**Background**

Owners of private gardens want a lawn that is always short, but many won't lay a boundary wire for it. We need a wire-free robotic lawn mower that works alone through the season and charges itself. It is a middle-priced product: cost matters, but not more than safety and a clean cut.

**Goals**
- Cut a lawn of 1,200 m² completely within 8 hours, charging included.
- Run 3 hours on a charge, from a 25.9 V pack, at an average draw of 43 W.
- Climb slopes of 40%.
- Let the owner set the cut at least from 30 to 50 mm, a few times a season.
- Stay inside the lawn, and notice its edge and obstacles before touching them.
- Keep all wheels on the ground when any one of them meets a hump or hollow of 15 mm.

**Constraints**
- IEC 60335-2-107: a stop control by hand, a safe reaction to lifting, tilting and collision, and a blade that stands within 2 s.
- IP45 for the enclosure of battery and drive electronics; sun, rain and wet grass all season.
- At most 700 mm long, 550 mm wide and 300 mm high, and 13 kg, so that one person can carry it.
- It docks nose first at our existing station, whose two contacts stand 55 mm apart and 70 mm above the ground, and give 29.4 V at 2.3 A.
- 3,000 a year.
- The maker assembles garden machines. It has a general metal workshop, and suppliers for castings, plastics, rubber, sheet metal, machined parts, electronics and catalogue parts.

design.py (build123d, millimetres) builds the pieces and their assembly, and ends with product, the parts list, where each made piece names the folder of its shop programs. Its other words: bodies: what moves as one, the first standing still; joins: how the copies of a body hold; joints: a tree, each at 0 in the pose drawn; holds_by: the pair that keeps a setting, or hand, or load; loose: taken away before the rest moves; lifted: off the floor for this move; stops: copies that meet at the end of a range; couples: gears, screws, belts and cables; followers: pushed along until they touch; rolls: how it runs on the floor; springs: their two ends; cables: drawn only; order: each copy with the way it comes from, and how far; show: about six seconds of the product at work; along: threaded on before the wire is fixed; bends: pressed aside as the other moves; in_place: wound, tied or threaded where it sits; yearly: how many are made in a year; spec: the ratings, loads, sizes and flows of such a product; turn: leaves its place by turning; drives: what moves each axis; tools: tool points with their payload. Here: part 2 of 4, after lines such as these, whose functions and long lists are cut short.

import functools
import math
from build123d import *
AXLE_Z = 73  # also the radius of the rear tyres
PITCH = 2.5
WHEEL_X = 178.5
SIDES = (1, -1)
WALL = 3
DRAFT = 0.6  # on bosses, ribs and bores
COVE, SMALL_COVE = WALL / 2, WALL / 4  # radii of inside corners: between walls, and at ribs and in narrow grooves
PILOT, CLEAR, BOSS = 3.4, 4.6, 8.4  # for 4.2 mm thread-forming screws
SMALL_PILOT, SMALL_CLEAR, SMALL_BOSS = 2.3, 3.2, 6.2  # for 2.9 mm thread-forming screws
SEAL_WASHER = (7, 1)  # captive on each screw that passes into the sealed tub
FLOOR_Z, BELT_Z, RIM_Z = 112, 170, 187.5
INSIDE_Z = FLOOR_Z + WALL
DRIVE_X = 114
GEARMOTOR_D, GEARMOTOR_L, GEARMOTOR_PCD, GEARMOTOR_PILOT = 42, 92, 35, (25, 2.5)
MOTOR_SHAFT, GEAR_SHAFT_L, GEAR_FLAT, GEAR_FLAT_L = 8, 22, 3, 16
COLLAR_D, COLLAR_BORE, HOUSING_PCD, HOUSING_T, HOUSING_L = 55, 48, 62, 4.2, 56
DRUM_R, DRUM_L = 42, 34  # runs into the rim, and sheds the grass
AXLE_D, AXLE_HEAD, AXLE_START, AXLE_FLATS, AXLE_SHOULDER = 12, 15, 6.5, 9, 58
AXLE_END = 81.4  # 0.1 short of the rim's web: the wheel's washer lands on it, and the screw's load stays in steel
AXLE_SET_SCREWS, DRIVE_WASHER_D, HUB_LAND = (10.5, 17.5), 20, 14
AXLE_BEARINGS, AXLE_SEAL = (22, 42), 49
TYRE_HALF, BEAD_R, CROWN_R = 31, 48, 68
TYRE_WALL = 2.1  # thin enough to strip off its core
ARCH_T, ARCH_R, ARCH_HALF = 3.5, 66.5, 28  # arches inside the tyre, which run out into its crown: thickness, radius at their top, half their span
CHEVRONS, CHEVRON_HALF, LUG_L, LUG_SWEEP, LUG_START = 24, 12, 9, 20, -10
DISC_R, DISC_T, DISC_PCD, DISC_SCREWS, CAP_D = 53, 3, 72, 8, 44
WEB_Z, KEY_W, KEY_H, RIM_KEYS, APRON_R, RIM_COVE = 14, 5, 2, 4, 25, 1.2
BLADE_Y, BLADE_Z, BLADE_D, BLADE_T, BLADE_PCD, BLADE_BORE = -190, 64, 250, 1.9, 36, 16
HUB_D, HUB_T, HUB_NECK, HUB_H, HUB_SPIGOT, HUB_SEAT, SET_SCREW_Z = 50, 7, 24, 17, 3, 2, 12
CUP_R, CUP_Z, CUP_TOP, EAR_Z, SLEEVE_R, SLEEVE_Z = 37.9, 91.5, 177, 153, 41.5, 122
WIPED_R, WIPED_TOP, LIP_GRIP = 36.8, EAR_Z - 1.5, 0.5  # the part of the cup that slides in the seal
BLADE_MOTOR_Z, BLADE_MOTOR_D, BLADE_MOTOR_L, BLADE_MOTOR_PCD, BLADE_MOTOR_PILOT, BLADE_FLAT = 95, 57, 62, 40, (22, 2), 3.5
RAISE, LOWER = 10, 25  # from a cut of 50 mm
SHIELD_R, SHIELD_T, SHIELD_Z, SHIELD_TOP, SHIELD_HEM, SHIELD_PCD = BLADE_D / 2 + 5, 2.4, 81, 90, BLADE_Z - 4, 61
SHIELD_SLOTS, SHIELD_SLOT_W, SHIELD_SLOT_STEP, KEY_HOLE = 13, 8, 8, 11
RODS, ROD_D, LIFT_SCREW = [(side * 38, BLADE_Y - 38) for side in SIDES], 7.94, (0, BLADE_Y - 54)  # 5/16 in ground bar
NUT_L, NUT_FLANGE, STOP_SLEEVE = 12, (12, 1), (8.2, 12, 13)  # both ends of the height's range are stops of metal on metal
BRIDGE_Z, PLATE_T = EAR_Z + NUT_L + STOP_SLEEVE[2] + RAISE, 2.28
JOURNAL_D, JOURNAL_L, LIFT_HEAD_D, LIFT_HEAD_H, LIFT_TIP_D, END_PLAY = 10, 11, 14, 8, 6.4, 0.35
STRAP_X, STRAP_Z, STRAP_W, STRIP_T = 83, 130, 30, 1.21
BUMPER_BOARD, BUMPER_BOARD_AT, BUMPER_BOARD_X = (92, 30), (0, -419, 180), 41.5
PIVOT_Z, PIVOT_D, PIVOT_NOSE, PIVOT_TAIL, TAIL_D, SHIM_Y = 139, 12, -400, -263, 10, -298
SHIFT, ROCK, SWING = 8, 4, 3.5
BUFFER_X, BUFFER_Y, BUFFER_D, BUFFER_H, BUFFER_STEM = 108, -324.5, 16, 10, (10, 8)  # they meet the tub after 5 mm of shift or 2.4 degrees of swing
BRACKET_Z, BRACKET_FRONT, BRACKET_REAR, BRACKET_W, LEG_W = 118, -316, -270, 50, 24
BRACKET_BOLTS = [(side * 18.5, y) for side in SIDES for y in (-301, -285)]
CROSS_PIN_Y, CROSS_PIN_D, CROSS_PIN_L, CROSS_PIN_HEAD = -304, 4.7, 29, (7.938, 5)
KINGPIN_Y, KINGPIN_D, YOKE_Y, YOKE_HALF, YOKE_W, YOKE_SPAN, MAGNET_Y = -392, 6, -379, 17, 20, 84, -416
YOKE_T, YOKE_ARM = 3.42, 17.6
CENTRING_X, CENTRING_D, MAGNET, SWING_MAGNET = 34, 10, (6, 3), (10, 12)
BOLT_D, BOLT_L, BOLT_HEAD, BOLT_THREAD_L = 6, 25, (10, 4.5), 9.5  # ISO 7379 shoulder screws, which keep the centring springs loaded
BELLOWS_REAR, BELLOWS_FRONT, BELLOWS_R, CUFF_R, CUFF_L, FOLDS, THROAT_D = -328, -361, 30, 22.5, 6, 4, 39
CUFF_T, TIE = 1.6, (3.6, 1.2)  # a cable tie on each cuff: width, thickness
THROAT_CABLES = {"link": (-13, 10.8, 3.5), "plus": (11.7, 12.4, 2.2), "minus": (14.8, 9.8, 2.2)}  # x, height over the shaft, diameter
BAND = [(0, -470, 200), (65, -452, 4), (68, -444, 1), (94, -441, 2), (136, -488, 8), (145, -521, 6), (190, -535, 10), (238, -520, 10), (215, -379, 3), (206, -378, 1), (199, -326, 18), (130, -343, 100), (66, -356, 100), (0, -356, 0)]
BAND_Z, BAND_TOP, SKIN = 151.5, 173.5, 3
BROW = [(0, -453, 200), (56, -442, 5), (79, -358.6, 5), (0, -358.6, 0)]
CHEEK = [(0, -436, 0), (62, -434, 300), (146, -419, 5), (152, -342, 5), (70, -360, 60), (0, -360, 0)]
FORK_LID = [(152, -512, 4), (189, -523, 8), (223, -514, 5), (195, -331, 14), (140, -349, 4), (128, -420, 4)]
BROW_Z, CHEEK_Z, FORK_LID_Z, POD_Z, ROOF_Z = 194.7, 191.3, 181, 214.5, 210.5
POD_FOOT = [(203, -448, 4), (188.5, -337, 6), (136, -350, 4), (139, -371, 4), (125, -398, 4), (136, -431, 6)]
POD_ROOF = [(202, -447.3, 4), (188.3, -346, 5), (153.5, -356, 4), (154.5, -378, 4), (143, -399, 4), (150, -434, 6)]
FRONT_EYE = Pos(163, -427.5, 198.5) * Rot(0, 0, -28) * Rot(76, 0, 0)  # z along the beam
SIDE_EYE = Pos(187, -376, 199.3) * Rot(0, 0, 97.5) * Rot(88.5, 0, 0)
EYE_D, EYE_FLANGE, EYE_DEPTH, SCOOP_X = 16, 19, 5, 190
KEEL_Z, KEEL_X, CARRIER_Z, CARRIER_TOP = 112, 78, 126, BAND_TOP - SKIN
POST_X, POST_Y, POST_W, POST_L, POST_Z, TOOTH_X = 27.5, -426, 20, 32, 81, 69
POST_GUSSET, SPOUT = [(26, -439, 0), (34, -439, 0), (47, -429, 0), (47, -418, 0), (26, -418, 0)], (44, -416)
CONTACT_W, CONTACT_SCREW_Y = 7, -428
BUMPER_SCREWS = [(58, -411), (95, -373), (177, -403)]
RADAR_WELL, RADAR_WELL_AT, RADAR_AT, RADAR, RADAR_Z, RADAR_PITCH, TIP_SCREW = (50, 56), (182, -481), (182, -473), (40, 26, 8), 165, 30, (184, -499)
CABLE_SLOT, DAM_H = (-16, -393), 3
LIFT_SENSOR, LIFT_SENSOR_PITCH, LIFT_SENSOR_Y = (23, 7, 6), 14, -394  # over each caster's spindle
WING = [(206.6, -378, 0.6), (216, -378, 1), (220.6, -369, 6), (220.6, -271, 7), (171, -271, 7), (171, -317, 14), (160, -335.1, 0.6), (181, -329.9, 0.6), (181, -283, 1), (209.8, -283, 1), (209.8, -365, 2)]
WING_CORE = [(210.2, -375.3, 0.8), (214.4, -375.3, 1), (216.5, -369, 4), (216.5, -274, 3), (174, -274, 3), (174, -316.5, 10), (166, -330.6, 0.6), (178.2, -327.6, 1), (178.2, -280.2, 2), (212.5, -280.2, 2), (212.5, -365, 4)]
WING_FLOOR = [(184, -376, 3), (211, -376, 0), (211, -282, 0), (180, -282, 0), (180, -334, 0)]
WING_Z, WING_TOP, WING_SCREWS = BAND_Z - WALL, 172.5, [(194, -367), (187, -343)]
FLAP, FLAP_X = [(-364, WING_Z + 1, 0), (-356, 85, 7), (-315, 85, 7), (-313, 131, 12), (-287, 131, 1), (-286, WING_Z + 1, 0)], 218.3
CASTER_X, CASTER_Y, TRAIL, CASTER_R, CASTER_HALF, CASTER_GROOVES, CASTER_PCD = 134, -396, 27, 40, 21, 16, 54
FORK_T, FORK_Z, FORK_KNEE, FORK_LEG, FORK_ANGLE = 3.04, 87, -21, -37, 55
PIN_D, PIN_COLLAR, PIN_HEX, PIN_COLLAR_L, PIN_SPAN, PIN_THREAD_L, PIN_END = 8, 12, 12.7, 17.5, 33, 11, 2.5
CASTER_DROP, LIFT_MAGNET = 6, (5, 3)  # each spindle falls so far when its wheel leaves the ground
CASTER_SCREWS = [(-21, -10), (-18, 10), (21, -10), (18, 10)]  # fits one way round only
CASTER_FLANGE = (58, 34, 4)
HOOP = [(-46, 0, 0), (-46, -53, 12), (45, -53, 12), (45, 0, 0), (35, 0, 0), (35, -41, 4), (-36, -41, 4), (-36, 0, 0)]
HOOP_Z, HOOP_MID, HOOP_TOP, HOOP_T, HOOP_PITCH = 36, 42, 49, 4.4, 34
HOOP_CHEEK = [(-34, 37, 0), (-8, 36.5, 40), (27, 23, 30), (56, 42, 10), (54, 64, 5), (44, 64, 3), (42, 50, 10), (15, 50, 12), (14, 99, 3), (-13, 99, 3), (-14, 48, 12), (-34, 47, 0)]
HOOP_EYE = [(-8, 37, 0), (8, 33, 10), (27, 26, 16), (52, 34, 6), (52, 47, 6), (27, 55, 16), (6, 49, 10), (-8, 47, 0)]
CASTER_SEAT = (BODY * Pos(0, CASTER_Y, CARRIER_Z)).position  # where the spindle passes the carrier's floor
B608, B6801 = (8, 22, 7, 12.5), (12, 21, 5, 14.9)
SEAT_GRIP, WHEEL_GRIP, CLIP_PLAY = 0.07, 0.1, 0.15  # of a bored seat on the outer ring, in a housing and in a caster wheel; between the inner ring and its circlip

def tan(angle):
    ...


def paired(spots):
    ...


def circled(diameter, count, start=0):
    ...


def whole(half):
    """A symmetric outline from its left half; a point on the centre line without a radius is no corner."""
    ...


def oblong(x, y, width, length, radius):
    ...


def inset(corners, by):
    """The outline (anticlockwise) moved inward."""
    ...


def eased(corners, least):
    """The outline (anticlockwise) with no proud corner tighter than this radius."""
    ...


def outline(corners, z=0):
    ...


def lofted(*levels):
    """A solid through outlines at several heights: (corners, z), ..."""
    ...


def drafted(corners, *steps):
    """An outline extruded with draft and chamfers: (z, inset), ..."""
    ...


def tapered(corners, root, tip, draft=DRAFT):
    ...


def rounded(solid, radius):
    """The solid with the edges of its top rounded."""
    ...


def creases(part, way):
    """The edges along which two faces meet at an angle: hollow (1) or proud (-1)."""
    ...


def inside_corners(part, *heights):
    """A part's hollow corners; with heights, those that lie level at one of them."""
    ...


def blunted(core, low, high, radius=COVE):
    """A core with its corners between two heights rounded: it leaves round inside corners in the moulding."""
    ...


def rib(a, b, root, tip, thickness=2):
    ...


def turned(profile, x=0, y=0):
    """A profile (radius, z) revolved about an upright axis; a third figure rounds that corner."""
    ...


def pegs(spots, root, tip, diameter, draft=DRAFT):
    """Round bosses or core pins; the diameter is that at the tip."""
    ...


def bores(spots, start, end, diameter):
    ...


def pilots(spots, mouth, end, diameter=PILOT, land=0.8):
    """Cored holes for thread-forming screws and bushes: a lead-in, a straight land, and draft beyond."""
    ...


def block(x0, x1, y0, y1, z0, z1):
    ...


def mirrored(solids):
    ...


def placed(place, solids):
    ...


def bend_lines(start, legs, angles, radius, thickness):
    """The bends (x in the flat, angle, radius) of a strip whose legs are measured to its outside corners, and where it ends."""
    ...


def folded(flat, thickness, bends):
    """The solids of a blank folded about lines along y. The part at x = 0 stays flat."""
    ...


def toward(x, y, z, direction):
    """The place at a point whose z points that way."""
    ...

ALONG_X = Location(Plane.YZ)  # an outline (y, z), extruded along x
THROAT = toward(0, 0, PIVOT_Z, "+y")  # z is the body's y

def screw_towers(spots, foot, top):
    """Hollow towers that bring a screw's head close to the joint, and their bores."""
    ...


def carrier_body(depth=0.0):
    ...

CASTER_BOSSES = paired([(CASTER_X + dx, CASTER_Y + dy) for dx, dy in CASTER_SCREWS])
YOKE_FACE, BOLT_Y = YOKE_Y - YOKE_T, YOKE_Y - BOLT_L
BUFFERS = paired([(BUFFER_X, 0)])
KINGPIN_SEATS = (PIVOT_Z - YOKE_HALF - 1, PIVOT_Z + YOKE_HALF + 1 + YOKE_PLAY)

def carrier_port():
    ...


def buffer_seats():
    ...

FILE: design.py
@functools.cache
def make_carrier():
    towers, tower_bores = screw_towers(paired(BUMPER_SCREWS), KEEL_Z - 9, CARRIER_TOP)
    seat, floor, wide, kingpin = BOLT_Y - BOLT_HEAD[1] - 1.3, KEEL_Z + 1, CENTRING_D / 2 + 3, [(0, KINGPIN_Y)]
    with BuildPart() as carrier:
        add(carrier_body())
        fillet(inside_corners(carrier.part).filter_by(lambda edge: edge.length > 10 and edge.center().Y > POST_Y - 5), SMALL_COVE)
        add(placed(THROAT, pegs([(0, 0)], BELLOWS_FRONT - 4, BELLOWS_FRONT + CUFF_L, 2 * CUFF_R)))
        add(mirrored([rib((TOOTH_X - 6, -423), (TOOTH_X + 6, -423), floor, KEEL_Z - 11, 4)]))
        add(placed(THROAT, pegs(BUFFERS, BELLOWS_FRONT, BUFFER_Y, BUFFER_D)))
        fillet(inside_corners(carrier.part).filter_by_position(Axis.Y, KINGPIN_Y - 10, BUFFER_Y), SMALL_COVE)
        add(blunted(carrier_body(SKIN), KEEL_Z, CARRIER_Z + 2 * SKIN), mode=Mode.SUBTRACT)
        add(pegs(paired(BUMPER_SCREWS[:1]), floor, KEEL_Z - 9, 14.2) + pegs(paired([SPOUT]), floor, KEEL_Z - 9, 7.4))
        add(pegs(paired([SPOUT]), KEEL_Z - 10, KEEL_Z + SKIN + 1, 3) + buffer_seats(), mode=Mode.SUBTRACT)
        # towers, bosses, and the walls that the centring bolts bear on
        add([tower & carrier_body(1.0) for tower in towers])
        add(pegs(CASTER_BOSSES, CARRIER_Z + 1, CARRIER_Z + 16, BOSS) + pegs(kingpin, floor, KINGPIN_SEATS[0], 13))
        cradle = [rib((CENTRING_X + dx, seat), (CENTRING_X + dx, YOKE_FACE - 5), floor, PIVOT_Z + 4, 2.4) for dx in (-wide, wide)]
        cradle += [rib((CENTRING_X - wide - 2, seat), (CENTRING_X + wide + 2, seat), floor, PIVOT_Z + 6, 3)]
        add(mirrored(cradle))
        fillet(inside_corners(carrier.part, KEEL_Z + SKIN, CARRIER_Z + SKIN) + inside_corners(carrier.part).filter_by_position(Axis.Y, seat, seat + 2), SMALL_COVE)
        add(tower_bores + pilots(CASTER_BOSSES, CARRIER_Z, CARRIER_Z + 13.5) + pilots(kingpin, KINGPIN_SEATS[0], KEEL_Z + SKIN, 8, 5), mode=Mode.SUBTRACT)
        add(bores(paired([(CASTER_X, CASTER_Y)]), CARRIER_Z - 1, CARRIER_Z + SKIN + 1, 29) + bores(paired([(POST_X, CONTACT_SCREW_Y)]), POST_Z - 1, POST_Z + SKIN + 1, 3.4), mode=Mode.SUBTRACT)
        add([carrier_port()] + bores(paired([(POST_X, POST_Y + 8)]), POST_Z - 1, POST_Z + SKIN + 1, 2.5), mode=Mode.SUBTRACT)  # the throat, and a drain in each post
    return carrier.part


RADAR_SCREWS = paired([(RADAR_AT[0] + side * RADAR_PITCH / 2, RADAR_AT[1]) for side in SIDES])
BUMPER_BOARD_SCREWS = paired([(BUMPER_BOARD_X, BUMPER_BOARD_AT[1])])
WELL_FLOOR, BOARD_REST = BAND_Z + 2, (0, BUMPER_BOARD_AT[1] + 7)
BAND_GATE = (0, BUMPER_BOARD_AT[1] - BUMPER_BOARD[1] / 2 - 4.5)  # a post for the sprue, free ahead of the board
LIFT_SENSOR_SCREWS = paired([(CASTER_X + side * LIFT_SENSOR_PITCH / 2, LIFT_SENSOR_Y + LIFT_SENSOR[1]) for side in SIDES])


def radar_wells(depth):
    return mirrored([drafted(oblong(*RADAR_WELL_AT, *RADAR_WELL, 7), (WELL_FLOOR + SKIN - depth, 0.4 - depth), (BAND_TOP + (1 if depth < SKIN else -1), -depth))])


def band_dam():
    """Stands inside the bumper top's edge, locates it, and turns away the water that enters the seam."""
    brow, cheek, fork = (eased(corners, 2 * SKIN) for corners in (whole(BROW), whole(CHEEK), FORK_LID))
    shapes = lambda low, high, by: [drafted(brow, (low, by[0]), (high, by[1])), drafted(cheek, (low, by[0]), (high, by[1])), *mirrored([drafted(fork, (low, by[0]), (high, by[1]))])]
    with BuildPart() as dam:
        add(shapes(BAND_TOP - 1, BAND_TOP + DAM_H, (SKIN + 0.2, SKIN + 0.7)))
        add(shapes(BAND_TOP - 2, BAND_TOP + DAM_H + 1, (SKIN + 2.5, SKIN + 2.3)), mode=Mode.SUBTRACT)
    return dam.part


def band_notch():
    """Room for the bellows."""
    return tapered(oblong(0, BAND[-1][1], 2 * BELLOWS_R + 10, 14, 0), BAND_Z - 1, CARRIER_TOP, 3)


@functools.cache
def make_band():
    band, kingpin = whole(BAND), [(0, KINGPIN_Y)]
    with BuildPart() as bumper:
        add(rounded(drafted(band, (BAND_Z, 0), (BAND_TOP, 0.6)), 2))
        add(rounded(drafted(eased(band, 2 * SKIN), (BAND_Z - 1, SKIN), (CARRIER_TOP, SKIN + 0.6)), COVE), mode=Mode.SUBTRACT)
        add(radar_wells(SKIN))  # for the grass radars
        add(radar_wells(0), mode=Mode.SUBTRACT)
        fillet(inside_corners(bumper.part, CARRIER_TOP, WELL_FLOOR + SKIN), COVE)
        add(band_notch(), mode=Mode.SUBTRACT)
        add(band_dam())
        # two collars that locate the carrier by its towers, and the lift sensors' bosses
        add([turned([(6.95, CARRIER_TOP + 1), (6.95, CARRIER_TOP), (7.05, CARRIER_TOP - 2.4), (7.6, CARRIER_TOP - 3), (8.9, CARRIER_TOP - 3), (9, CARRIER_TOP + 1)], *spot) for spot in paired(BUMPER_SCREWS[1:2])])
        add(pegs(LIFT_SENSOR_SCREWS, BAND_TOP - 1, BAND_TOP - 9.5, SMALL_BOSS))
        add(pilots(LIFT_SENSOR_SCREWS, BAND_TOP, BAND_TOP - 7.5, SMALL_PILOT), mode=Mode.SUBTRACT)
        # bosses
        add(pegs(RADAR_SCREWS, WELL_FLOOR + 1, RADAR_Z, SMALL_BOSS) + pegs(BUMPER_BOARD_SCREWS, BAND_TOP - 1, BUMPER_BOARD_AT[2], SMALL_BOSS))
        add(pegs([BOARD_REST, BAND_GATE], BAND_TOP - 1, BUMPER_BOARD_AT[2], 4.6))
        add(pegs(paired(WING_SCREWS), BAND_TOP - 1, BAND_Z, BOSS) + pegs(kingpin, BAND_TOP - 1, KINGPIN_SEATS[1], 13))
        add(pilots(RADAR_SCREWS, RADAR_Z, WELL_FLOOR + 2, SMALL_PILOT) + pilots(BUMPER_BOARD_SCREWS, BUMPER_BOARD_AT[2], CARRIER_TOP - 1, SMALL_PILOT), mode=Mode.SUBTRACT)
        add(pilots(paired(WING_SCREWS), BAND_Z, CARRIER_TOP) + pilots(kingpin, KINGPIN_SEATS[1], CARRIER_TOP, 8, 5), mode=Mode.SUBTRACT)
        add(bores(paired(BUMPER_SCREWS), CARRIER_TOP - 1, BAND_TOP + 1, CLEAR) + bores(paired([TIP_SCREW]), WELL_FLOOR - 1, WELL_FLOOR + SKIN + 1, CLEAR), mode=Mode.SUBTRACT)
        add(bores(paired([(TIP_SCREW[0] - 16, TIP_SCREW[1] - 3)]), WELL_FLOOR - 1, WELL_FLOOR + SKIN + 1, 3), mode=Mode.SUBTRACT)  # drains
        add(tapered(oblong(*CABLE_SLOT, 15, 20, 6), BAND_TOP + 1, CARRIER_TOP - 1), mode=Mode.SUBTRACT)
    return bumper.part


def scoop(depth=0.0):
    """The hollow under a pod's roof, from which the front sensor looks."""
    side = SCOOP_X + depth
    room = [(110, -470, 0), (side + 3, -470, 0), (side - 3, -400, 0), (110, -400, 0)]
    roof = block(100, 220, -480, -390, -60, 0).moved(Pos(0, -430, ROOF_Z + depth) * Rot(-1.5, 0, 0) * Pos(0, 430))
    return drafted(room, (BAND_TOP - 5, 0.5), (POD_Z + 5, -0.5)) & roof & block(-100, 100, -60, 60, -depth, 80).moved(FRONT_EYE)


def side_pocket(depth=0.0):
    """Seen from inside, its wall runs up into the roof."""
    floor, mouth = [(-15, -10.3, 2), (15, -10.3, 2), (15, 10.3 + 2 * depth, 2), (-15, 10.3 + 2 * depth, 2)], [(-26, -16, 2), (20, -16, 2), (20, 11 + 2 * depth, 2), (-26, 11 + 2 * depth, 2)]
    return lofted((inset(floor, -depth), -depth), (inset(mouth, -depth), EYE_DEPTH + 3)).moved(SIDE_EYE)


def under_fork_lid(depth=0.0):
    """The lids of the forks fall a little toward their tips, for the slides that form the scoops."""
    return block(100, 250, -200, 200, -40, -depth).moved(Pos(0, POD_FOOT[0][1], FORK_LID_Z) * Rot(DRAFT, 0, 0))


@functools.cache
def bumper_top_body(depth=0.0):
    low, ease = BAND_TOP - bool(depth), lambda corners: eased(corners, 2 * depth)
    steps = [drafted(ease(corners), (low, depth), (top - depth, depth + (top - low) * tan(3))) for corners, top in ((whole(BROW), BROW_Z), (whole(CHEEK), CHEEK_Z), (FORK_LID, FORK_LID_Z + 2))]
    steps[2] &= under_fork_lid(depth)
    pod = lofted((inset(ease(POD_FOOT), depth), FORK_LID_Z - SKIN - 1), (inset(ease(POD_ROOF), depth), POD_Z - depth))
    if not depth:
        steps, pod = [rounded(step, radius) for step, radius in zip(steps, (3.2, 3.2, 2.5))], rounded(pod, 1.5)
    pod = pod - scoop(depth) - side_pocket(depth)
    if depth == SKIN:
        steps, pod = [rounded(step, COVE) for step in steps], blunted(pod, POD_Z - SKIN - 0.1, POD_Z, SMALL_COVE)
    with BuildPart() as body:
        add(steps[:2])
        add(mirrored([steps[2], pod]))
        if not depth:
            fillet(inside_corners(body.part).filter_by(lambda edge: edge.length > 20), SMALL_COVE)
        elif depth == SKIN:
            fillet(creases(body.part, -1).filter_by(lambda edge: edge.center().Z > FORK_LID_Z + 1 and edge.center().Y > POD_FOOT[-1][1]), SMALL_COVE)
    return body.part


@functools.cache
def bumper_top_moulding():
    with BuildPart() as top:
        add(bumper_top_body())
        add(bumper_top_body(SKIN), mode=Mode.SUBTRACT)
        # bosses
        roofs, shell = list(zip(BUMPER_SCREWS, (BROW_Z, CHEEK_Z, POD_Z))), set(top.edges())
        add([boss for spot, roof in roofs for boss in pegs(paired([spot]), roof - 2, BAND_TOP, BOSS - 0.4)] + pegs(paired([TIP_SCREW]), FORK_LID_Z - 2, WELL_FLOOR + SKIN, BOSS - 0.4))
        fillet([root for root in inside_corners(top.part) if root not in shell], SMALL_COVE)
        add([hole for spot, roof in roofs for hole in pilots(paired([spot]), BAND_TOP, roof - SKIN)], mode=Mode.SUBTRACT)
        add(pilots(paired([TIP_SCREW]), WELL_FLOOR + SKIN, FORK_LID_Z - SKIN - 1), mode=Mode.SUBTRACT)
    return top.part


def make_bumper_top():
    with BuildPart() as top:
        add(bumper_top_moulding())
        add(mirrored([bores([(0, 0)], -SKIN - 2, 1, EYE_D)[0].moved(eye) for eye in (FRONT_EYE, SIDE_EYE)]), mode=Mode.SUBTRACT)
    return top.part


@functools.cache
def make_wing_left():
    with BuildPart() as wing:
        add(drafted(WING, (WING_Z, 0), (WING_TOP - 1, 0.4), (WING_TOP, 1.2)))
        add(tapered(WING_FLOOR, WING_Z, BAND_Z, 2))
        fillet(inside_corners(wing.part, BAND_Z), SMALL_COVE)
        add(rounded(tapered(eased(WING_CORE, 1.2), WING_Z - 1, WING_TOP - SKIN), SMALL_COVE), mode=Mode.SUBTRACT)
        add(drafted(FLAP, (FLAP_X - 3, 0), (FLAP_X + 3, 0)).moved(ALONG_X) & rib((FLAP_X, -380), (FLAP_X, -270), WING_Z + 1, 80, 3.6))
        add([rib((FLAP_X - 7, y), (FLAP_X, y), WING_TOP - 2, 90, 3) for y in (-348, -322)])
        add(bores(WING_SCREWS, WING_Z - 1, BAND_Z + 1, CLEAR), mode=Mode.SUBTRACT)
    return wing.part


def make_wing_right():
    return mirror(make_wing_left(), Plane.YZ)


CONTACT_FRONT = POST_Y - POST_L / 2 + 0.9 - STRIP_T
CONTACT_BENDS, CONTACT_END = bend_lines(0, [CONTACT_SCREW_Y - CONTACT_FRONT, 13], [90], 4.5, STRIP_T)


def contact_blank():
    with BuildSketch() as blank:
        add(outline(oblong((CONTACT_END - 7) / 2, 0, CONTACT_END + 7, CONTACT_W, 2)))
        Circle(1.6, mode=Mode.SUBTRACT)
    return blank.face()


def make_contact():
    with BuildPart() as contact:
        add(folded(contact_blank(), STRIP_T, CONTACT_BENDS))
    return contact.part


# ---------------------------------------------------------------- gimbal

BRACKET_MID = (BRACKET_FRONT + BRACKET_REAR) / 2
BRACKET_LEG = PIVOT_Z - BRACKET_Z + LEG_W / 2
(BRACKET_BEND,), BRACKET_END = bend_lines(0, [BRACKET_REAR - BRACKET_MID, BRACKET_LEG], [90], 2.5, PLATE_T)
BRACKET_BENDS = [(-BRACKET_BEND[0], *BRACKET_BEND[1:]), BRACKET_BEND]
BUSH_SEATS = {-1: PIVOT_D + 2, 1: TAIL_D + 2}  # in the front and the rear leg


def bracket_blank(stock=0.0):
    """x runs along the shaft. The window takes the cross pin: its length stops the shift, its width the rocking."""
    play = 2 * (PIVOT_Z - BRACKET_Z) * tan(ROCK)
    with BuildSketch() as blank:
        SlotOverall(2 * BRACKET_END, LEG_W)
        RectangleRounded(30, BRACKET_W, 4)
        with Locations(*[(y - BRACKET_MID, x) for x, y in BRACKET_BOLTS]):
            Circle(2.25, mode=Mode.SUBTRACT)
        for side, seat in BUSH_SEATS.items():
            with Locations((side * (BRACKET_END - LEG_W / 2), 0)):
                Circle(seat / 2 - stock, mode=Mode.SUBTRACT)
        with Locations((CROSS_PIN_Y + SHIFT / 2 - BRACKET_MID, 0)):
            RectangleRounded(CROSS_PIN_D + SHIFT, CROSS_PIN_D + play, 1, mode=Mode.SUBTRACT)
    return blank.face()


def make_pivot_bracket():
    with BuildPart() as bracket:
        add(folded(bracket_blank(), PLATE_T, BRACKET_BENDS))
    return bracket.part


(YOKE_BEND,), YOKE_EYE = bend_lines(0, [YOKE_HALF, YOKE_Y - KINGPIN_Y], [90], 3.5, YOKE_T)
YOKE_BENDS, YOKE_BORE = [(-YOKE_BEND[0], *YOKE_BEND[1:]), YOKE_BEND], PIVOT_D


def yoke_blank(holes=True):
    """x runs up the web; the upper leg is longer, and carries the magnet. The two arms guide the centring bolts."""
    low, high = -YOKE_EYE - 7, YOKE_EYE + KINGPIN_Y - MAGNET_Y + 6
    arm = [(YOKE_ARM / 2 + 1.8, YOKE_W / 2 - 1, 0), (YOKE_ARM / 2, YOKE_W / 2 + 1.8, 4), (6.5, YOKE_SPAN / 2, 3)]
    arm += [(-x, y, r) for x, y, r in arm[::-1]]
    with BuildSketch() as blank:
        add(outline(oblong((low + high) / 2, 0, high - low, YOKE_W, 6)))
        add(outline([*arm, *[(-x, -y, r) for x, y, r in arm]]))
        Circle(YOKE_BORE / 2 if holes else YOKE_BORE / 2 - 0.3, mode=Mode.SUBTRACT)
        if holes:
            with Locations((YOKE_EYE, 0), (-YOKE_EYE, 0)):
                Circle(KINGPIN_D / 2, mode=Mode.SUBTRACT)
            with Locations((0, CENTRING_X), (0, -CENTRING_X)):
                Circle(BOLT_D / 2 + 0.1, mode=Mode.SUBTRACT)
    return blank.face()


def make_yoke():
    with BuildPart() as yoke:
        add(folded(yoke_blank(), YOKE_T, YOKE_BENDS))
    return yoke.part


PIVOT_L, PIVOT_STEP, PIVOT_R, TAIL_R = PIVOT_TAIL - PIVOT_NOSE, SHIM_Y - PIVOT_NOSE, PIVOT_D / 2 - 0.02, TAIL_D / 2 - 0.02
PIVOT_PROFILE = [(TAIL_R - 0.8, PIVOT_L), (TAIL_R, PIVOT_L - 0.8), (TAIL_R, PIVOT_STEP), (PIVOT_R - 0.3, PIVOT_STEP), (PIVOT_R, PIVOT_STEP - 0.3), (PIVOT_R, 0.8), (PIVOT_R - 0.8, 0)]
PIVOT_PINS = [(KINGPIN_Y - PIVOT_NOSE, KINGPIN_D + 0.02), (CROSS_PIN_Y - PIVOT_NOSE, 6)]  # a slip fit, and M6


def make_pivot_shaft():
    """Its shoulder loads the bump spring as the bumper is pushed home."""
    with BuildPart() as shaft:
        add(turned([(0, PIVOT_L), *PIVOT_PROFILE, (0, 0)]))
        with Locations((0, 0, PIVOT_L)):
            Hole(MAGNET[0] / 2 + 0.05, MAGNET[1])
        for z, diameter in PIVOT_PINS:
            with Locations((0, 0, z)):
                Cylinder(diameter / 2, 2 * PIVOT_D, rotation=(90, 0, 0), mode=Mode.SUBTRACT)
    return shaft.part


CROSS_PIN_RELIEF = (-2, 0, 4.5)
CROSS_PIN_PROFILE = [(CROSS_PIN_D / 2 - 0.5, -CROSS_PIN_L), (CROSS_PIN_D / 2, 0.5 - CROSS_PIN_L), (CROSS_PIN_D / 2, -PIVOT_D - 0.7), (3, -PIVOT_D), (3, 0), (3.9, 0), (4.7, 0.5)]


def make_cross_pin():
    """Screwed through the shaft from above, with M6; its plain nose runs in the bracket's window."""
    across_flats, head = CROSS_PIN_HEAD
    with BuildPart() as pin:
        add(hexagon(across_flats, -CROSS_PIN_L, head))
        add(turned([(0, -CROSS_PIN_L), *CROSS_PIN_PROFILE, (4.7, head), (0, head)]), mode=Mode.INTERSECT)
        add(ring_groove(*CROSS_PIN_RELIEF), mode=Mode.SUBTRACT)
    return pin.part


def make_throat_grommet():
    """Shuts the tub's collar behind the bellows, and wipes the shaft. The three leads are laid in through slits, which close as it is pressed home."""
    r, hub = THROAT_D / 2 + 0.65, PIVOT_R - 0.2
    with BuildPart() as grommet:
        add(turned([(hub, 1.5), (r + 1, 1.5), (r + 1, 0), (r, 0), (r - 0.1, -5), (r - 0.9, -6), (12.5, -6), (12, 0), (hub + 2.2, 0), (hub + 2, -3), (hub + 0.6, -3), (hub, -2)]))
        for x, height, d in THROAT_CABLES.values():
            slit = block(math.hypot(x, height), r + 2, -0.3, 0.3, -7, 2).moved(Rot(0, 0, math.degrees(math.atan2(height, x))))
            add([slit] + bores([(x, height)], -7, 2, d), mode=Mode.SUBTRACT)
    return grommet.part


def bellows_line(by):
    """The outside of the bellows, or a line so far inside it."""
    length, root = BELLOWS_REAR - BELLOWS_FRONT, CUFF_R + CUFF_T
    pitch = (length - 2 * CUFF_L) / FOLDS
    folds = [((BELLOWS_R if k % 2 else root) - 1.15 * by * (k % 2) - by * (1 - k % 2), CUFF_L + k * pitch / 2) for k in range(2 * FOLDS + 1)]
    return [(root - by, 0), *folds, (root - by, length)]


def make_bellows():
    with BuildPart() as bellows:
        add(turned(bellows_line(0) + bellows_line(2.1)[::-1]))
    return bellows.part


# ---------------------------------------------------------------- casters

SWIVEL_BEARINGS = (FORK_Z + PIN_COLLAR_L, FORK_Z + PIN_COLLAR_L + PIN_SPAN - B608[2])
CASTER_MOUNT = Pos(0, 0, CASTER_SEAT.Z) * Rot(PITCH, 0, 0)


def seat_line(bearing, mouth, shoulder, lead=0.3, grip=SEAT_GRIP):
    """A bearing's seat (radius, z), from its lead-in to its shoulder. It is bored after moulding, in a plastic that takes up no water."""
    r = (bearing[1] - grip) / 2
    return [(r + lead, mouth), (r, mouth + math.copysign(1, shoulder - mouth)), (r, shoulder)]


SWIVEL_SEATS = [seat_line(B608, SWIVEL_BEARINGS[0] - 1, SWIVEL_BEARINGS[0] + B608[2]), seat_line(B608, SWIVEL_BEARINGS[1] + B608[2] + 1, SWIVEL_BEARINGS[1])]
SWIVEL_FOOT, SWIVEL_TOP = FORK_Z + 6, SWIVEL_SEATS[1][0][1]


def make_caster_housing():
    """Its flange leans with the bumper, so that the spindle stands upright."""
    (low, high), (width, length, thick) = SWIVEL_SEATS, CASTER_FLANGE
    foot, top, mid = SWIVEL_FOOT, SWIVEL_TOP, CASTER_SEAT.Z - 2
    with BuildPart() as housing:
        add(turned([(0, foot), (13.9, foot), (14.1, mid), (13.7, top), (0, top)]))
        add(drafted(oblong(0, 0, width, length, 8), (-thick, 0.1), (0, 0)).moved(CASTER_MOUNT))
        add(turned([(0, foot), (low[0][0] + 0.2, foot), *low, (9.4, low[-1][1]), (9.8, high[-1][1]), *high[::-1], (0, top)]), mode=Mode.SUBTRACT)
        add(bores([tuple((CASTER_MOUNT * Pos(x, y, -thick / 2)).position)[:2] for x, y in CASTER_SCREWS], mid - 6, mid + 6, CLEAR + 0.1), mode=Mode.SUBTRACT)
    return housing.part


FORK_DROP = (FORK_KNEE - FORK_LEG) * tan(FORK_ANGLE)
FORK_BENDS, FORK_AXLE = bend_lines(0, [-FORK_KNEE, math.hypot(FORK_KNEE - FORK_LEG, FORK_DROP), FORK_Z - FORK_DROP - CASTER_R], [FORK_ANGLE, 90 - FORK_ANGLE], 4, FORK_T)

def fork_blank(side):
    """x runs from the spindle over the knee and down the leg, on the outer face."""
    knee, shin = FORK_BENDS[0][0], FORK_BENDS[1][0]
    corners = [(-13, -13, 10), (knee + 5, -13, 0), (shin - 4, 2, 0), (FORK_AXLE + 13, 2, 8), (FORK_AXLE + 13, 52, 8), (shin - 4, 52, 0), (knee + 5, 26, 0), (6, 26, 0), (-13, 12, 8)]
    with BuildSketch() as blank:
        add(outline([(x, side * y, r) for x, y, r in corners][::side]))
        with Locations((0, 0), (FORK_AXLE, side * TRAIL)):
            Circle(PIN_D / 2 + 0.1, mode=Mode.SUBTRACT)
        with Locations(*[(FORK_AXLE, side * TRAIL + way * HOOP_PITCH / 2) for way in SIDES]):
            Circle(2.25, mode=Mode.SUBTRACT)
    return blank.face()


def make_caster_fork_left():
    with BuildPart() as fork:
        add(folded(fork_blank(1), FORK_T, FORK_BENDS))
    return fork.part


def make_caster_fork_right():
    with BuildPart() as fork:
        add(folded(fork_blank(-1), FORK_T, FORK_BENDS))
    return fork.part


PIN_GROOVE = PIN_COLLAR_L + PIN_SPAN
PIN_L = PIN_GROOVE + PIN_END
PIN_RELIEF, PIN_CLIP = (-2, 0, 6.2), (PIN_GROOVE + CLIP_PLAY, PIN_GROOVE + CLIP_PLAY + 0.9, 7.6)  # from, to, diameter
SPINDLE_D, SPINDLE_L, SPINDLE_CLIP = PIN_D - 0.04, PIN_L + CASTER_DROP + LIFT_MAGNET[1], (PIN_GROOVE + CASTER_DROP - 0.05, PIN_GROOVE + CASTER_DROP + 0.85, PIN_CLIP[2])
PIN_STUD = [(PIN_D / 2 - 0.8, -PIN_THREAD_L), (PIN_D / 2, 0.8 - PIN_THREAD_L), (PIN_D / 2, 0), (PIN_COLLAR / 2, 0), (7.6, 0.9)]


def pin_journal(diameter, length):
    return [(diameter / 2 - 0.5, length), (diameter / 2, length - 0.5), (diameter / 2, PIN_COLLAR_L), (PIN_COLLAR / 2, PIN_COLLAR_L), (7.6, PIN_COLLAR_L - 1.6)]


def hexagon_pin(diameter, length, clip):
    """From hexagon bar: M8 on one end, two 608 bearings and a DIN 471 circlip on the other."""
    with BuildPart() as pin:
        add(hexagon(PIN_HEX, -PIN_THREAD_L, length))
        add(turned([(0, length), *pin_journal(diameter, length), *PIN_STUD[::-1], (0, -PIN_THREAD_L)]), mode=Mode.INTERSECT)
        add([ring_groove(*PIN_RELIEF), ring_groove(*clip)], mode=Mode.SUBTRACT)
    return pin.part


def make_caster_pin():
    return hexagon_pin(PIN_D, PIN_L, PIN_CLIP)


def make_caster_spindle():
    """Slides in its bearings: off the ground it falls onto its circlip, and takes the magnet in its tip away from the lift sensor.."""
    with BuildPart() as spindle:
        add(hexagon_pin(SPINDLE_D, SPINDLE_L, SPINDLE_CLIP))
        with Locations((0, 0, SPINDLE_L)):
            Hole(LIFT_MAGNET[0] / 2 + 0.05, LIFT_MAGNET[1])
    return spindle.part


def ring_groove(start, end, diameter):
    return turned([(diameter / 2, start), (20, start), (20, end), (diameter / 2, end)])


CASTER_CAP_R, BARB, CREST, BEAD_L = 13.5, 0.5, 1.5, 2.9
CASTER_WHEEL_SEAT = seat_line(B608, PIN_SPAN / 2, PIN_SPAN / 2 - B608[2], grip=WHEEL_GRIP)


@functools.cache
def make_caster_half():
    """Two of these make a wheel; turned over, their grooves are staggered, each screw meets a boss, and each dowel its hole."""
    outer, inner, side = PIN_SPAN / 2, CASTER_WHEEL_SEAT[-1][1], CASTER_HALF - 2.6
    clamps, bosses = circled(CASTER_PCD, 2), circled(CASTER_PCD, 2, 90)
    with BuildPart() as half:
        with BuildSketch(Plane.XZ):
            with BuildLine():
                Spline((CASTER_R, 0), (CASTER_R - 1.6, 15), (CASTER_R - 6.5, CASTER_HALF), tangents=((-0.02, 1), (-1, 0.05)))
                Polyline((CASTER_R - 6.5, CASTER_HALF), (CASTER_CAP_R + 0.2, CASTER_HALF), (CASTER_CAP_R, CASTER_HALF - 0.5), (CASTER_CAP_R, outer + BEAD_L), (CASTER_CAP_R + BARB + 0.08, outer + BEAD_L - BARB - 0.08),
                         (CASTER_CAP_R + BARB + 0.03, outer), *CASTER_WHEEL_SEAT, (9.5, inner), (9.5, inner - 2.5),
                         (13.6, inner - 2.5), (13.8, outer - 2.5), (16, outer - 2.5), (16.2, side), (CASTER_R - 7.5, side), (CASTER_R - 5, 14), (CASTER_R - 3.9, 0), (CASTER_R, 0))
            make_face()
        revolve(axis=Axis.Z)
        slot = tapered(oblong(CASTER_R + 3, 0, 10, 3.6, 0.8), CASTER_HALF + 1, 1.5, 1)
        add([slot.moved(Rot(0, 0, (k - 0.25) * 360 / CASTER_GROOVES)) for k in range(CASTER_GROOVES)], mode=Mode.SUBTRACT)
        add(pegs(clamps, side + 1, 0, 10.6) + pegs(bosses, side + 1, 0, SMALL_BOSS))
        add(pegs(clamps, CASTER_HALF + 1, WALL, 6.4) + bores(clamps, -1, WALL + 1, SMALL_CLEAR) + pilots(bosses, 0, side, SMALL_PILOT), mode=Mode.SUBTRACT)
        dowel, hole = circled(CASTER_PCD, 2, 135)
        add(pegs([dowel], side + 1, 0, 3.6) + pegs([hole], side + 1, 0, SMALL_BOSS) + [turned([(0, 1), (1.5, 1), (1.47, -2.5), (1, -3), (0, -3)], *dowel)])
        add(pilots([hole], 0, side, 3.15), mode=Mode.SUBTRACT)
    return half.part


def hub_cap(seat, height, thick, catch):
    """A soft cap whose bead snaps behind the edge of its seat. The bead's back is a ramp, so that it can be levered out at two notches. The bead is."""
    bead = [(seat - 0.05, catch), (seat + BARB, catch - BARB - 0.05), (seat + BARB, catch - CREST), (seat - 0.4, catch - BEAD_L)]
    with BuildPart() as cap:
        add(turned([(0, height), (seat - 0.9, height), (seat - 0.15, height - 0.6), *bead, *[(seat - 0.5, 0)] * (catch > BEAD_L), (seat - 1.8, 0), (seat - 1.8 - height / 80, height - thick), (0, height - thick)]))
        add([tapered(oblong(side * seat, 0, 3, 6, 1), height + 1, height - thick / 2, 2) for side in SIDES], mode=Mode.SUBTRACT)
    return cap.part


def make_caster_cap():
    return hub_cap(CASTER_CAP_R, CASTER_HALF - PIN_SPAN / 2 + 0.3, 1.8, BEAD_L)


def hoop_plate(corners, x):
    """A side plate of the hoop, drafted both ways from the parting."""
    top = max(z for _, z, _ in corners) + 1
    wedge = drafted(oblong(x, 0, HOOP_T, 160, 0), (20, (HOOP_MID - 20) * tan(DRAFT)), (HOOP_MID, 0), (top, (top - HOOP_MID) * tan(DRAFT)))
    return drafted(corners, (x - 5, 0), (x + 5, 0)).moved(ALONG_X) & wedge


@functools.cache
def make_hoop_left():
    cheek_x, eye_x = HOOP[2][0] - HOOP_T / 2 + 0.3, FORK_LEG - HOOP_T / 2
    channel = [(-43, -2.4, 1), (-43, -50, 9), (42, -50, 9), (42, -36, 1), (38, -36, 1), (38, -44, 6), (-39, -44, 6), (-39, -2.4, 1)]
    with BuildPart() as hoop:
        add(drafted(HOOP, (HOOP_Z, 0.3), (HOOP_MID, 0), (HOOP_TOP, 0.3)))
        fillet([edge for edge in hoop.faces().sort_by(Axis.Z)[-1].edges() if edge.center().Y < -1], 4)
        add([hoop_plate(HOOP_CHEEK, cheek_x), hoop_plate(HOOP_EYE, eye_x)])
        add([rib((cheek_x - 7, y), (cheek_x, y), HOOP_MID, 96, 2.8) for y in (-10, 11)])
        add([tapered(channel, HOOP_Z - 4, HOOP_TOP - WALL, 1), tapered(oblong(39.5, -18, 4, 31.2, 1), HOOP_Z - 4, HOOP_TOP - WALL, 1)], mode=Mode.SUBTRACT)
        add(hoop_holes(), mode=Mode.SUBTRACT)
    return hoop.part


def hoop_holes(reach=2.0):
    start, end = FORK_LEG - HOOP_T - reach, FORK_LEG + 0.5
    return placed(ALONG_X, pegs([(TRAIL, CASTER_R)], start, end, 17) + bores([(TRAIL + side * HOOP_PITCH / 2, CASTER_R) for side in SIDES], start, end, 4.5))


def make_hoop_right():
    return mirror(make_hoop_left(), Plane.YZ)


# ---------------------------------------------------------------- rear wheels and their drives


def carcass_line(by):
    """Points (radius, z) from bead to bead, so far inside the tyre's skin."""
    half = [(DISC_R - 0.3 * by, TYRE_HALF - by), (59 - 0.55 * by, 28.5 - 0.84 * by), (64 - 0.9 * by, 22.5 - 0.45 * by), (67.2 - by, 11.5 - 0.15 * by)]
    return [*half, (CROWN_R - by, 0), *[(r, -z) for r, z in half[::-1]]]


def rim_keys(play, end):
    """Keys along the rim, which drive the tyre's inner bead."""
    key = tapered(oblong(BEAD_R, 0, 2 * (KEY_H + play), KEY_W + 2 * play, 0), -TYRE_HALF - play, end, 0 if play else DRAFT)
    return [key.moved(Rot(0, 0, k * 360 / RIM_KEYS)) for k in range(RIM_KEYS)]


DISC_SPOTS = circled(DISC_PCD, DISC_SCREWS, 180 / DISC_SCREWS)


@functools.cache
def make_tyre_right():
    """Hollow, of 70 Shore A; an arch under each chevron braces its shoulders. Its outer wall runs on as an apron, which rim and disc clamp."""
    outside, inside, bead = carcass_line(0), carcass_line(TYRE_WALL), TYRE_HALF - TYRE_WALL
    sweep, top = CHEVRON_HALF * tan(LUG_SWEEP), AXLE_Z - 0.2
    chevron = [(-LUG_L / 2, 0), (sweep - LUG_L / 2, -CHEVRON_HALF), (sweep + LUG_L / 2, -CHEVRON_HALF), (LUG_L / 2, 0), (sweep + LUG_L / 2, CHEVRON_HALF), (sweep - LUG_L / 2, CHEVRON_HALF)]
    chevron = drafted([(y - sweep / 2, z, 0) for y, z in chevron], (CROWN_R - 2.2, -0.8), (top, 0.1)).moved(ALONG_X)
    dimple = lambda z, length, r: drafted(oblong(0, 0, 4, length, 1), (r - 0.7, 0.3), (r + 3, -0.3)).moved(Pos(0, (abs(z) - CHEVRON_HALF / 2) * tan(LUG_SWEEP), z) * Rot(-math.copysign(LUG_SWEEP, z), 0, 0) * ALONG_X)
    flip = lambda solid: [solid, solid.mirror(Plane.XY)]
    chevron = chevron.cut(*[dimple(side * (CHEVRON_HALF / 2 + 0.3), 6.5, top) for side in SIDES])
    lug = [(65, 15, 0), (top - 1.4, 15.5, 0), (top - 4.8, 33, 4), (DISC_R + 1.5, 34, 0), (DISC_R + 1.5, 30, 0), (61, 25.5, 0)]
    lug = drafted(lug, (-LUG_L / 2 + 0.5, 0), (LUG_L / 2 - 0.5, 0)).moved(Pos(0, -sweep / 2) * Rot(90 - LUG_SWEEP, 0, 0)) - dimple(22, 10, top - 3.1)
    lug = lug & block(0, 90, -30, 30, 0, TYRE_HALF + 0.6)
    back, foot = carcass_line(TYRE_WALL / 2), BEAD_R + 0.4
    with BuildPart() as arch:
        with BuildSketch(Plane.XZ):
            with BuildLine():
                Polyline((foot, ARCH_HALF), (foot, back[0][1]), *back, (foot, back[-1][1]), (foot, -ARCH_HALF))
                ThreePointArc((foot, -ARCH_HALF), (ARCH_R, 0), (foot, ARCH_HALF))
            make_face()
        extrude(amount=ARCH_T / 2, both=True)
    with BuildPart() as tyre:
        with BuildSketch(Plane.XZ):
            with BuildLine():
                Spline(*outside)
                Polyline(outside[-1], (BEAD_R, -TYRE_HALF), (BEAD_R, -bead), inside[-1])
                Spline(*inside)
                Polyline(inside[0], (APRON_R, bead), (APRON_R, TYRE_HALF), outside[0])
            make_face()
        revolve(axis=Axis.Z)
        add([chevron.moved(Rot(0, 0, LUG_START + k * 360 / CHEVRONS)) for k in range(CHEVRONS)])
        add([side.moved(Rot(0, 0, LUG_START + k * 720 / CHEVRONS)) for k in range(CHEVRONS // 2) for side in flip(lug)])
        add([arch.part.moved(Rot(0, 0, (k + 0.5) * 360 / CHEVRONS)) for k in range(CHEVRONS)])
        add(rim_keys(0.1, 0) + bores(DISC_SPOTS, 0, TYRE_HALF + 1, SMALL_BOSS + 0.5), mode=Mode.SUBTRACT)
    return tyre.part


def make_tyre_left():
    return mirror(make_tyre_right(), Plane.XY)


def double_d(diameter, flats, start, end):
    """A hole with two flats, which fits along its middle and has draft toward both ends."""
    middle, flare = (start + end) / 2, (end - start - HUB_LAND) / 2 * tan(2)
    steps = [(start, flare), (middle - HUB_LAND / 2, 0), (middle + HUB_LAND / 2, 0), (end, flare)]
    return turned([(0, start), *[(diameter / 2 + by, z) for z, by in steps], (0, end)]) & drafted(oblong(0, 0, flats, 2 * diameter, 0), *[(z, -by) for z, by in steps])


HUB_Z = DRIVE_X + AXLE_SHOULDER + PLATE_T - WHEEL_X


def drive_washer_blank():
    """Spreads the axle's shoulder over the rim's hub."""
    with BuildSketch() as hole:
        Circle(AXLE_D / 2 + 0.1)
        Rectangle(AXLE_FLATS + 0.2, 2 * AXLE_D, mode=Mode.INTERSECT)
    with BuildSketch() as blank:
        Circle(DRIVE_WASHER_D / 2)
        add(hole.sketch, mode=Mode.SUBTRACT)
    return blank.face()


def make_drive_washer():
    with BuildPart() as washer:
        extrude(drive_washer_blank(), PLATE_T, dir=(0, 0, 1))
    return washer.part


@functools.cache
def make_rim():
    back, end, web = -TYRE_HALF - DISC_T, TYRE_HALF - TYRE_WALL + 0.3, WEB_Z + WALL
    with BuildPart() as rim:
        add(turned([(BEAD_R - 1.9, back), (DISC_R - 0.05, back), (DISC_R, -TYRE_HALF), (BEAD_R + 0.35, -TYRE_HALF, SMALL_COVE), (BEAD_R - 0.25, end), (BEAD_R - 2.5, end), (BEAD_R - 2.7, web, RIM_COVE), (0, web), (0, HUB_Z), (9.3, HUB_Z), (9.6, WEB_Z), (BEAD_R - 2.5, WEB_Z)]))
        add([rib(a, b, WEB_Z + 1, HUB_Z + 2, 2.2) for a, b in zip(circled(17, DISC_SCREWS), circled(2 * BEAD_R - 3, DISC_SCREWS))])
        fillet(inside_corners(rim.part), RIM_COVE)
        add(rim_keys(0, end))
        add([double_d(AXLE_D + 0.1, AXLE_FLATS + 0.1, HUB_Z - 1, web + 1)] + bores(DISC_SPOTS, WEB_Z - 1, web + 1, SMALL_CLEAR), mode=Mode.SUBTRACT)
    return rim.part


CAP_Z, CATCH_Z = WEB_Z + WALL, TYRE_HALF - 6.5


@functools.cache
def make_wheel_disc():
    face, cap = TYRE_HALF + DISC_T, CAP_D / 2
    with BuildPart() as disc:
        add(turned([(cap + 0.8, face), (DISC_R - 1.5, face), (DISC_R - 0.03, face - 1.2), (DISC_R, TYRE_HALF),
                    (cap + 2.5, TYRE_HALF, SMALL_COVE), (cap + 2.3, CATCH_Z - BARB), (cap + BARB, CATCH_Z - BARB), (cap, CATCH_Z), (cap + 0.1, face - 2)]))
        add(pegs(DISC_SPOTS, TYRE_HALF + 1, WEB_Z + WALL, SMALL_BOSS))
        add(pilots(DISC_SPOTS, WEB_Z + WALL, face + 1, SMALL_PILOT) + pegs(DISC_SPOTS, face + 1, face - 2.5, 3.8, 2), mode=Mode.SUBTRACT)
    return disc.part


def make_hub_cap():
    return hub_cap(CAP_D / 2, TYRE_HALF + DISC_T - CAP_Z - 0.3, 2, CATCH_Z - CAP_Z)


AXLE_SEATS = [seat_line(B6801, AXLE_BEARINGS[0] - 1, AXLE_BEARINGS[0] + B6801[2], 0.2),
              [(11.3, HOUSING_L), (10.96, HOUSING_L - 1), (10.96, AXLE_SEAL), *seat_line(B6801, AXLE_SEAL, AXLE_BEARINGS[1], 0.2)]]  # the outer one begins with the seal's seat


@functools.cache
def make_axle_housing():
    """Holds the gearmotor, two 6801 bearings and the lip seal."""
    (inner, outer), (boss, boss_l), pilot = AXLE_SEATS, GEARMOTOR_PILOT, COLLAR_BORE / 2 - 0.15
    with BuildPart() as housing:
        add(turned([(0, 0), (DRUM_R, 0), (DRUM_R - 0.35, DRUM_L), (DRUM_R - 3, DRUM_L), (DRUM_R - 3.4, HOUSING_T, COVE), (0, HOUSING_T)]))
        add(turned([(0, 1), (13.9, 1), (13.35, HOUSING_L), (0, HOUSING_L)]))
        add(turned([(GEARMOTOR_D / 2 + 0.3, 1), (pilot, 1), (pilot - 0.1, -3.4), (pilot - 0.6, -4), (GEARMOTOR_D / 2 + 0.5, -4)]))
        gusset = drafted([(12, 1, 0), (25, 1, 0), (25, HOUSING_T + 1, 0), (12, 26, 0)], (-2, 0), (2, 0)).moved(Rot(90, 0, 0)) & rib((10, 0), (28, 0), 0, 28, 2.6)
        add([gusset.moved(Rot(0, 0, 45 + 90 * k)) for k in range(4)])
        fillet(inside_corners(housing.part).filter_by_position(Axis.Z, 1, HOUSING_L), SMALL_COVE)
        add(pegs(circled(GEARMOTOR_PCD, 4), HOUSING_T + 1, HOUSING_T, SEAL_WASHER[0] + 0.1, 3), mode=Mode.SUBTRACT)  # flat seats for the sealing washers
        add(turned([(0, 0), (boss / 2 + 0.15, 0), (boss / 2 + 0.12, boss_l + 0.2), (11, boss_l + 0.6), *inner, (9.4, inner[-1][1]), (9.6, outer[-1][1]), *outer[::-1], (0, HOUSING_L)]), mode=Mode.SUBTRACT)
        add(turned([(24.3, -1), (27.2, -1), (27.1, 1.55, 0.3), (24.4, 1.55, 0.3)]), mode=Mode.SUBTRACT)  # for an O-ring 49 x 2
        add(bores(circled(GEARMOTOR_PCD, 4), -1, HOUSING_T + 1, 4.4) + bores(circled(HOUSING_PCD, 4, 45), -1, HOUSING_T + 1, CLEAR), mode=Mode.SUBTRACT)
    return housing.part


AXLE_GROOVE = AXLE_BEARINGS[1] + B6801[2] + CLIP_PLAY
AXLE_CLIP = (AXLE_GROOVE, AXLE_GROOVE + 1.1, 11.5)  # DIN 471
AXLE_PROFILE = [(AXLE_D / 2 - 0.8, AXLE_END), (AXLE_D / 2, AXLE_END - 0.8), (AXLE_D / 2, AXLE_BEARINGS[0]), (AXLE_HEAD / 2 - 0.1, AXLE_BEARINGS[0]), (AXLE_HEAD / 2 - 0.1, AXLE_START)]
AXLE_TAP, AXLE_DRILL, SOCKET_DRILL, SOCKET_D, SOCKET_MOUTH = 13, 17, 17, MOTOR_SHAFT + 0.02, 9


def drilled(mouth, end, diameter):
    """A blind hole with the drill's point."""
    point = math.copysign(diameter / 2 / tan(59), end - mouth)
    return turned([(0, mouth), (diameter / 2, mouth), (diameter / 2, end), (0, end + point)])


def make_stub_axle():
    """Its reamed socket takes the gearmotor's shaft, and two set screws bear on that shaft's flat.."""
    bottom, lead = AXLE_START + SOCKET_DRILL, AXLE_START + (SOCKET_MOUTH - SOCKET_D) / 2 / tan(30)
    with BuildPart() as axle:
        add(turned([(0, AXLE_END), *AXLE_PROFILE, (0, AXLE_START)]))
        add(ring_groove(*AXLE_CLIP), mode=Mode.SUBTRACT)
        add(mirrored([block(AXLE_FLATS / 2, AXLE_D, -AXLE_D, AXLE_D, AXLE_SHOULDER, AXLE_END)]), mode=Mode.SUBTRACT)
        add([drilled(AXLE_START, bottom, MOTOR_SHAFT - 0.2), turned([(0, AXLE_START), (SOCKET_MOUTH / 2, AXLE_START), (SOCKET_D / 2, lead), (SOCKET_D / 2, bottom - 0.5), (0, bottom - 0.5)])], mode=Mode.SUBTRACT)
        add([bores([(0, 0)], 0, AXLE_HEAD, 5)[0].moved(toward(0, 0, z, "+x")) for z in AXLE_SET_SCREWS], mode=Mode.SUBTRACT)
        add([drilled(AXLE_END, AXLE_END - AXLE_DRILL, 5)] + bores([(0, 0)], AXLE_END, AXLE_END - AXLE_TAP, 6), mode=Mode.SUBTRACT)
    return axle.part


# ---------------------------------------------------------------- blade drive and cutting height

BLADE_SEAL_Z, GUIDE_D, INSERT_D = BLADE_MOTOR_Z - 9.5, 8.1, 9.7
SHIELD_SCREWS = [(x, y + BLADE_Y) for x, y in circled(SHIELD_PCD, 4)]


@functools.cache
def make_motor_cup(as_moulded=False):
    """Below its ears the draft is turned off, so that the seal grips alike at every cutting height."""
    drawn = lambda z: (CUP_R - (CUP_TOP - z) * tan(DRAFT), z)
    axis, ears, foot = (0, BLADE_Y), [*RODS, LIFT_SCREW], drawn(CUP_Z)[0]
    flank = [drawn(CUP_Z + 2)] if as_moulded else [drawn(WIPED_TOP + 0.8), (WIPED_R, WIPED_TOP), (WIPED_R, CUP_Z + 2 - foot + WIPED_R)]
    with BuildPart() as cup:
        add(turned([(0, CUP_TOP), (CUP_R, CUP_TOP), *flank, (foot - 2, CUP_Z), (14.2, CUP_Z, COVE), (14, BLADE_SEAL_Z - 1.5), (0, BLADE_SEAL_Z - 1.5)], *axis))
        add(pegs(RODS, CUP_TOP, EAR_Z, ROD_D + 6) + pegs([LIFT_SCREW], CUP_TOP, EAR_Z, 17.5))
        between = lambda spot, share: tuple(a + (b - a) * share for a, b in zip(axis, spot))
        add([rib(between(ear, 0.6), between(ear, 0.92), CUP_TOP, EAR_Z + 1, 4.2) for ear in ears])
        add(turned([(0, CUP_TOP), (CUP_R - WALL, CUP_TOP), (foot - WALL, BLADE_MOTOR_Z, COVE), (11.4, BLADE_MOTOR_Z), (11.14, BLADE_MOTOR_Z - 0.4), (11.12, BLADE_MOTOR_Z - 2.1), (10.98, BLADE_MOTOR_Z - 2.5), (10.92, BLADE_SEAL_Z), (9, BLADE_SEAL_Z), (9, BLADE_SEAL_Z - 2), (0, BLADE_SEAL_Z - 2)], *axis), mode=Mode.SUBTRACT)
        add(bores(RODS, EAR_Z - 1, CUP_TOP + 1, GUIDE_D) + bores([LIFT_SCREW], EAR_Z - 1, CUP_TOP + 1, INSERT_D) + pegs([LIFT_SCREW], CUP_TOP + 1, EAR_Z + NUT_L, STOP_SLEEVE[1] + 0.3), mode=Mode.SUBTRACT)
        add(bores([(x, y + BLADE_Y) for x, y in circled(BLADE_MOTOR_PCD, 4, 45)], CUP_Z - 1, BLADE_MOTOR_Z + 1, 4.4), mode=Mode.SUBTRACT)
        add(pegs(SHIELD_SCREWS, CUP_Z + 1, SHIELD_Z, BOSS - 0.2))
        add(pilots(SHIELD_SCREWS, SHIELD_Z, CUP_Z + 1), mode=Mode.SUBTRACT)
    return cup.part


def shield_line(depth):
    """The shield's top (radius, z) from its eye to its hem, or a line so far under it."""
    rim, valley, ridge = SHIELD_R + SHIELD_T - depth, COVE + depth, COVE + SHIELD_T - depth
    return [(HUB_D / 2 + 0.7, SHIELD_Z - depth), (37 + 0.4 * depth, SHIELD_Z - depth, valley), (46 + 0.4 * depth, SHIELD_TOP - depth, ridge), (108 - 0.3 * depth, SHIELD_TOP - depth, ridge),
            (rim - 0.3, SHIELD_Z - 5 - 0.55 * depth, ridge), (rim, SHIELD_HEM)]


def shield_slots():
    """A comb in the front of the rim, which lets the grass in and keeps fingers out."""
    slot = tapered(oblong(0, -SHIELD_R, SHIELD_SLOT_W, 12, 0), SHIELD_HEM - 1, BLADE_Z + 7, 3)
    return [slot.moved(Rot(0, 0, (k - SHIELD_SLOTS // 2) * SHIELD_SLOT_STEP)) for k in range(SHIELD_SLOTS)]


def make_blade_shield():
    """Rides on the motor cup, so that its rim surrounds the blade and reaches below it at every cutting height."""
    with BuildPart() as shield:
        add(turned(shield_line(0) + shield_line(SHIELD_T)[::-1]))
        add(shield_slots(), mode=Mode.SUBTRACT)
        add(bores(circled(SHIELD_PCD, 4), SHIELD_Z - SHIELD_T - 1, SHIELD_Z + 1, CLEAR), mode=Mode.SUBTRACT)
        add(bores([(0, LIFT_SCREW[1] - BLADE_Y)], SHIELD_TOP - SHIELD_T - 1, SHIELD_TOP + 1, KEY_HOLE), mode=Mode.SUBTRACT)  # for the height key
    return shield.part


def make_cup_seal():
    """Stretched over the tub's sleeve; its lip wipes the cup."""
    lip, cuff, top = WIPED_R - LIP_GRIP, SLEEVE_R - 0.85, SLEEVE_Z + 1.5
    with BuildPart() as seal:
        add(turned([(cuff, INSIDE_Z + 1), (SLEEVE_R + 2.4, INSIDE_Z + 1), (SLEEVE_R + 2.3, top), (lip + 2.9, top), (lip + 1.1, top + 2.6), (lip, top + 1.8), (lip + 1.3, SLEEVE_Z), (cuff, SLEEVE_Z)]))
    return seal.part


ROD_L, ROD_TAP, ROD_DRILL = BRIDGE_Z - INSIDE_Z, 10, 13
ROD_PROFILE = [(ROD_D / 2 - 0.5, ROD_L), (ROD_D / 2, ROD_L - 0.5), (ROD_D / 2, 0.5), (ROD_D / 2 - 0.5, 0)]


def make_guide_rod():
    with BuildPart() as rod:
        add(turned([(0, ROD_L), *ROD_PROFILE, (0, 0)]))
        for end, way in ((0, 1), (ROD_L, -1)):
            add([drilled(end, end + way * ROD_DRILL, 3.3)] + bores([(0, 0)], end, end + way * ROD_TAP, 4), mode=Mode.SUBTRACT)
    return rod.part


LIFT_L, LIFT_STOP = BRIDGE_Z + PLATE_T + 0.05 - FLOOR_Z, EAR_Z - NUT_FLANGE[1] - LOWER - FLOOR_Z
LIFT_THREAD = (LIFT_STOP + 3, BRIDGE_Z - FLOOR_Z - 4)
LIFT_PROFILE = [(LIFT_TIP_D / 2 - 0.2, LIFT_L), (LIFT_TIP_D / 2, LIFT_L - 0.2), (LIFT_TIP_D / 2, LIFT_THREAD[1] + 1), (4, LIFT_THREAD[1]), (4, LIFT_STOP),
                (JOURNAL_D / 2 - 0.4, LIFT_STOP), (JOURNAL_D / 2 - 0.1, LIFT_STOP - 0.5), (JOURNAL_D / 2 - 0.1, -END_PLAY), (LIFT_HEAD_D / 2, -END_PLAY), (LIFT_HEAD_D / 2, -LIFT_HEAD_H)]
LIFT_GROOVES = [(LIFT_STOP, LIFT_THREAD[0], 6.2), (4.5, 6.5, 7.6)]  # thread relief, O-ring
KEY_AF, KEY_DEPTH = 5, 5


def make_height_screw():
    """It hangs from the bridge on a washer. The nut stops on its shoulder below, and through a sleeve on the bridge above."""
    with BuildPart() as screw:
        add(turned([(0, LIFT_L), *LIFT_PROFILE, (0, -LIFT_HEAD_H)]))
        add([ring_groove(*sizes) for sizes in LIFT_GROOVES] + [drilled(-LIFT_HEAD_H, KEY_DEPTH + 1 - LIFT_HEAD_H, KEY_AF)], mode=Mode.SUBTRACT)
        add([drilled(LIFT_L, LIFT_L - ROD_DRILL, 3.3)] + bores([(0, 0)], LIFT_L, LIFT_L - ROD_TAP, 4), mode=Mode.SUBTRACT)
        with BuildSketch(Plane.XY.offset(-LIFT_HEAD_H)):
            RegularPolygon(KEY_AF / 2 + 0.03, 6, major_radius=False)  # for an ISO 2936 key
        extrude(amount=KEY_DEPTH, mode=Mode.SUBTRACT)
    return screw.part
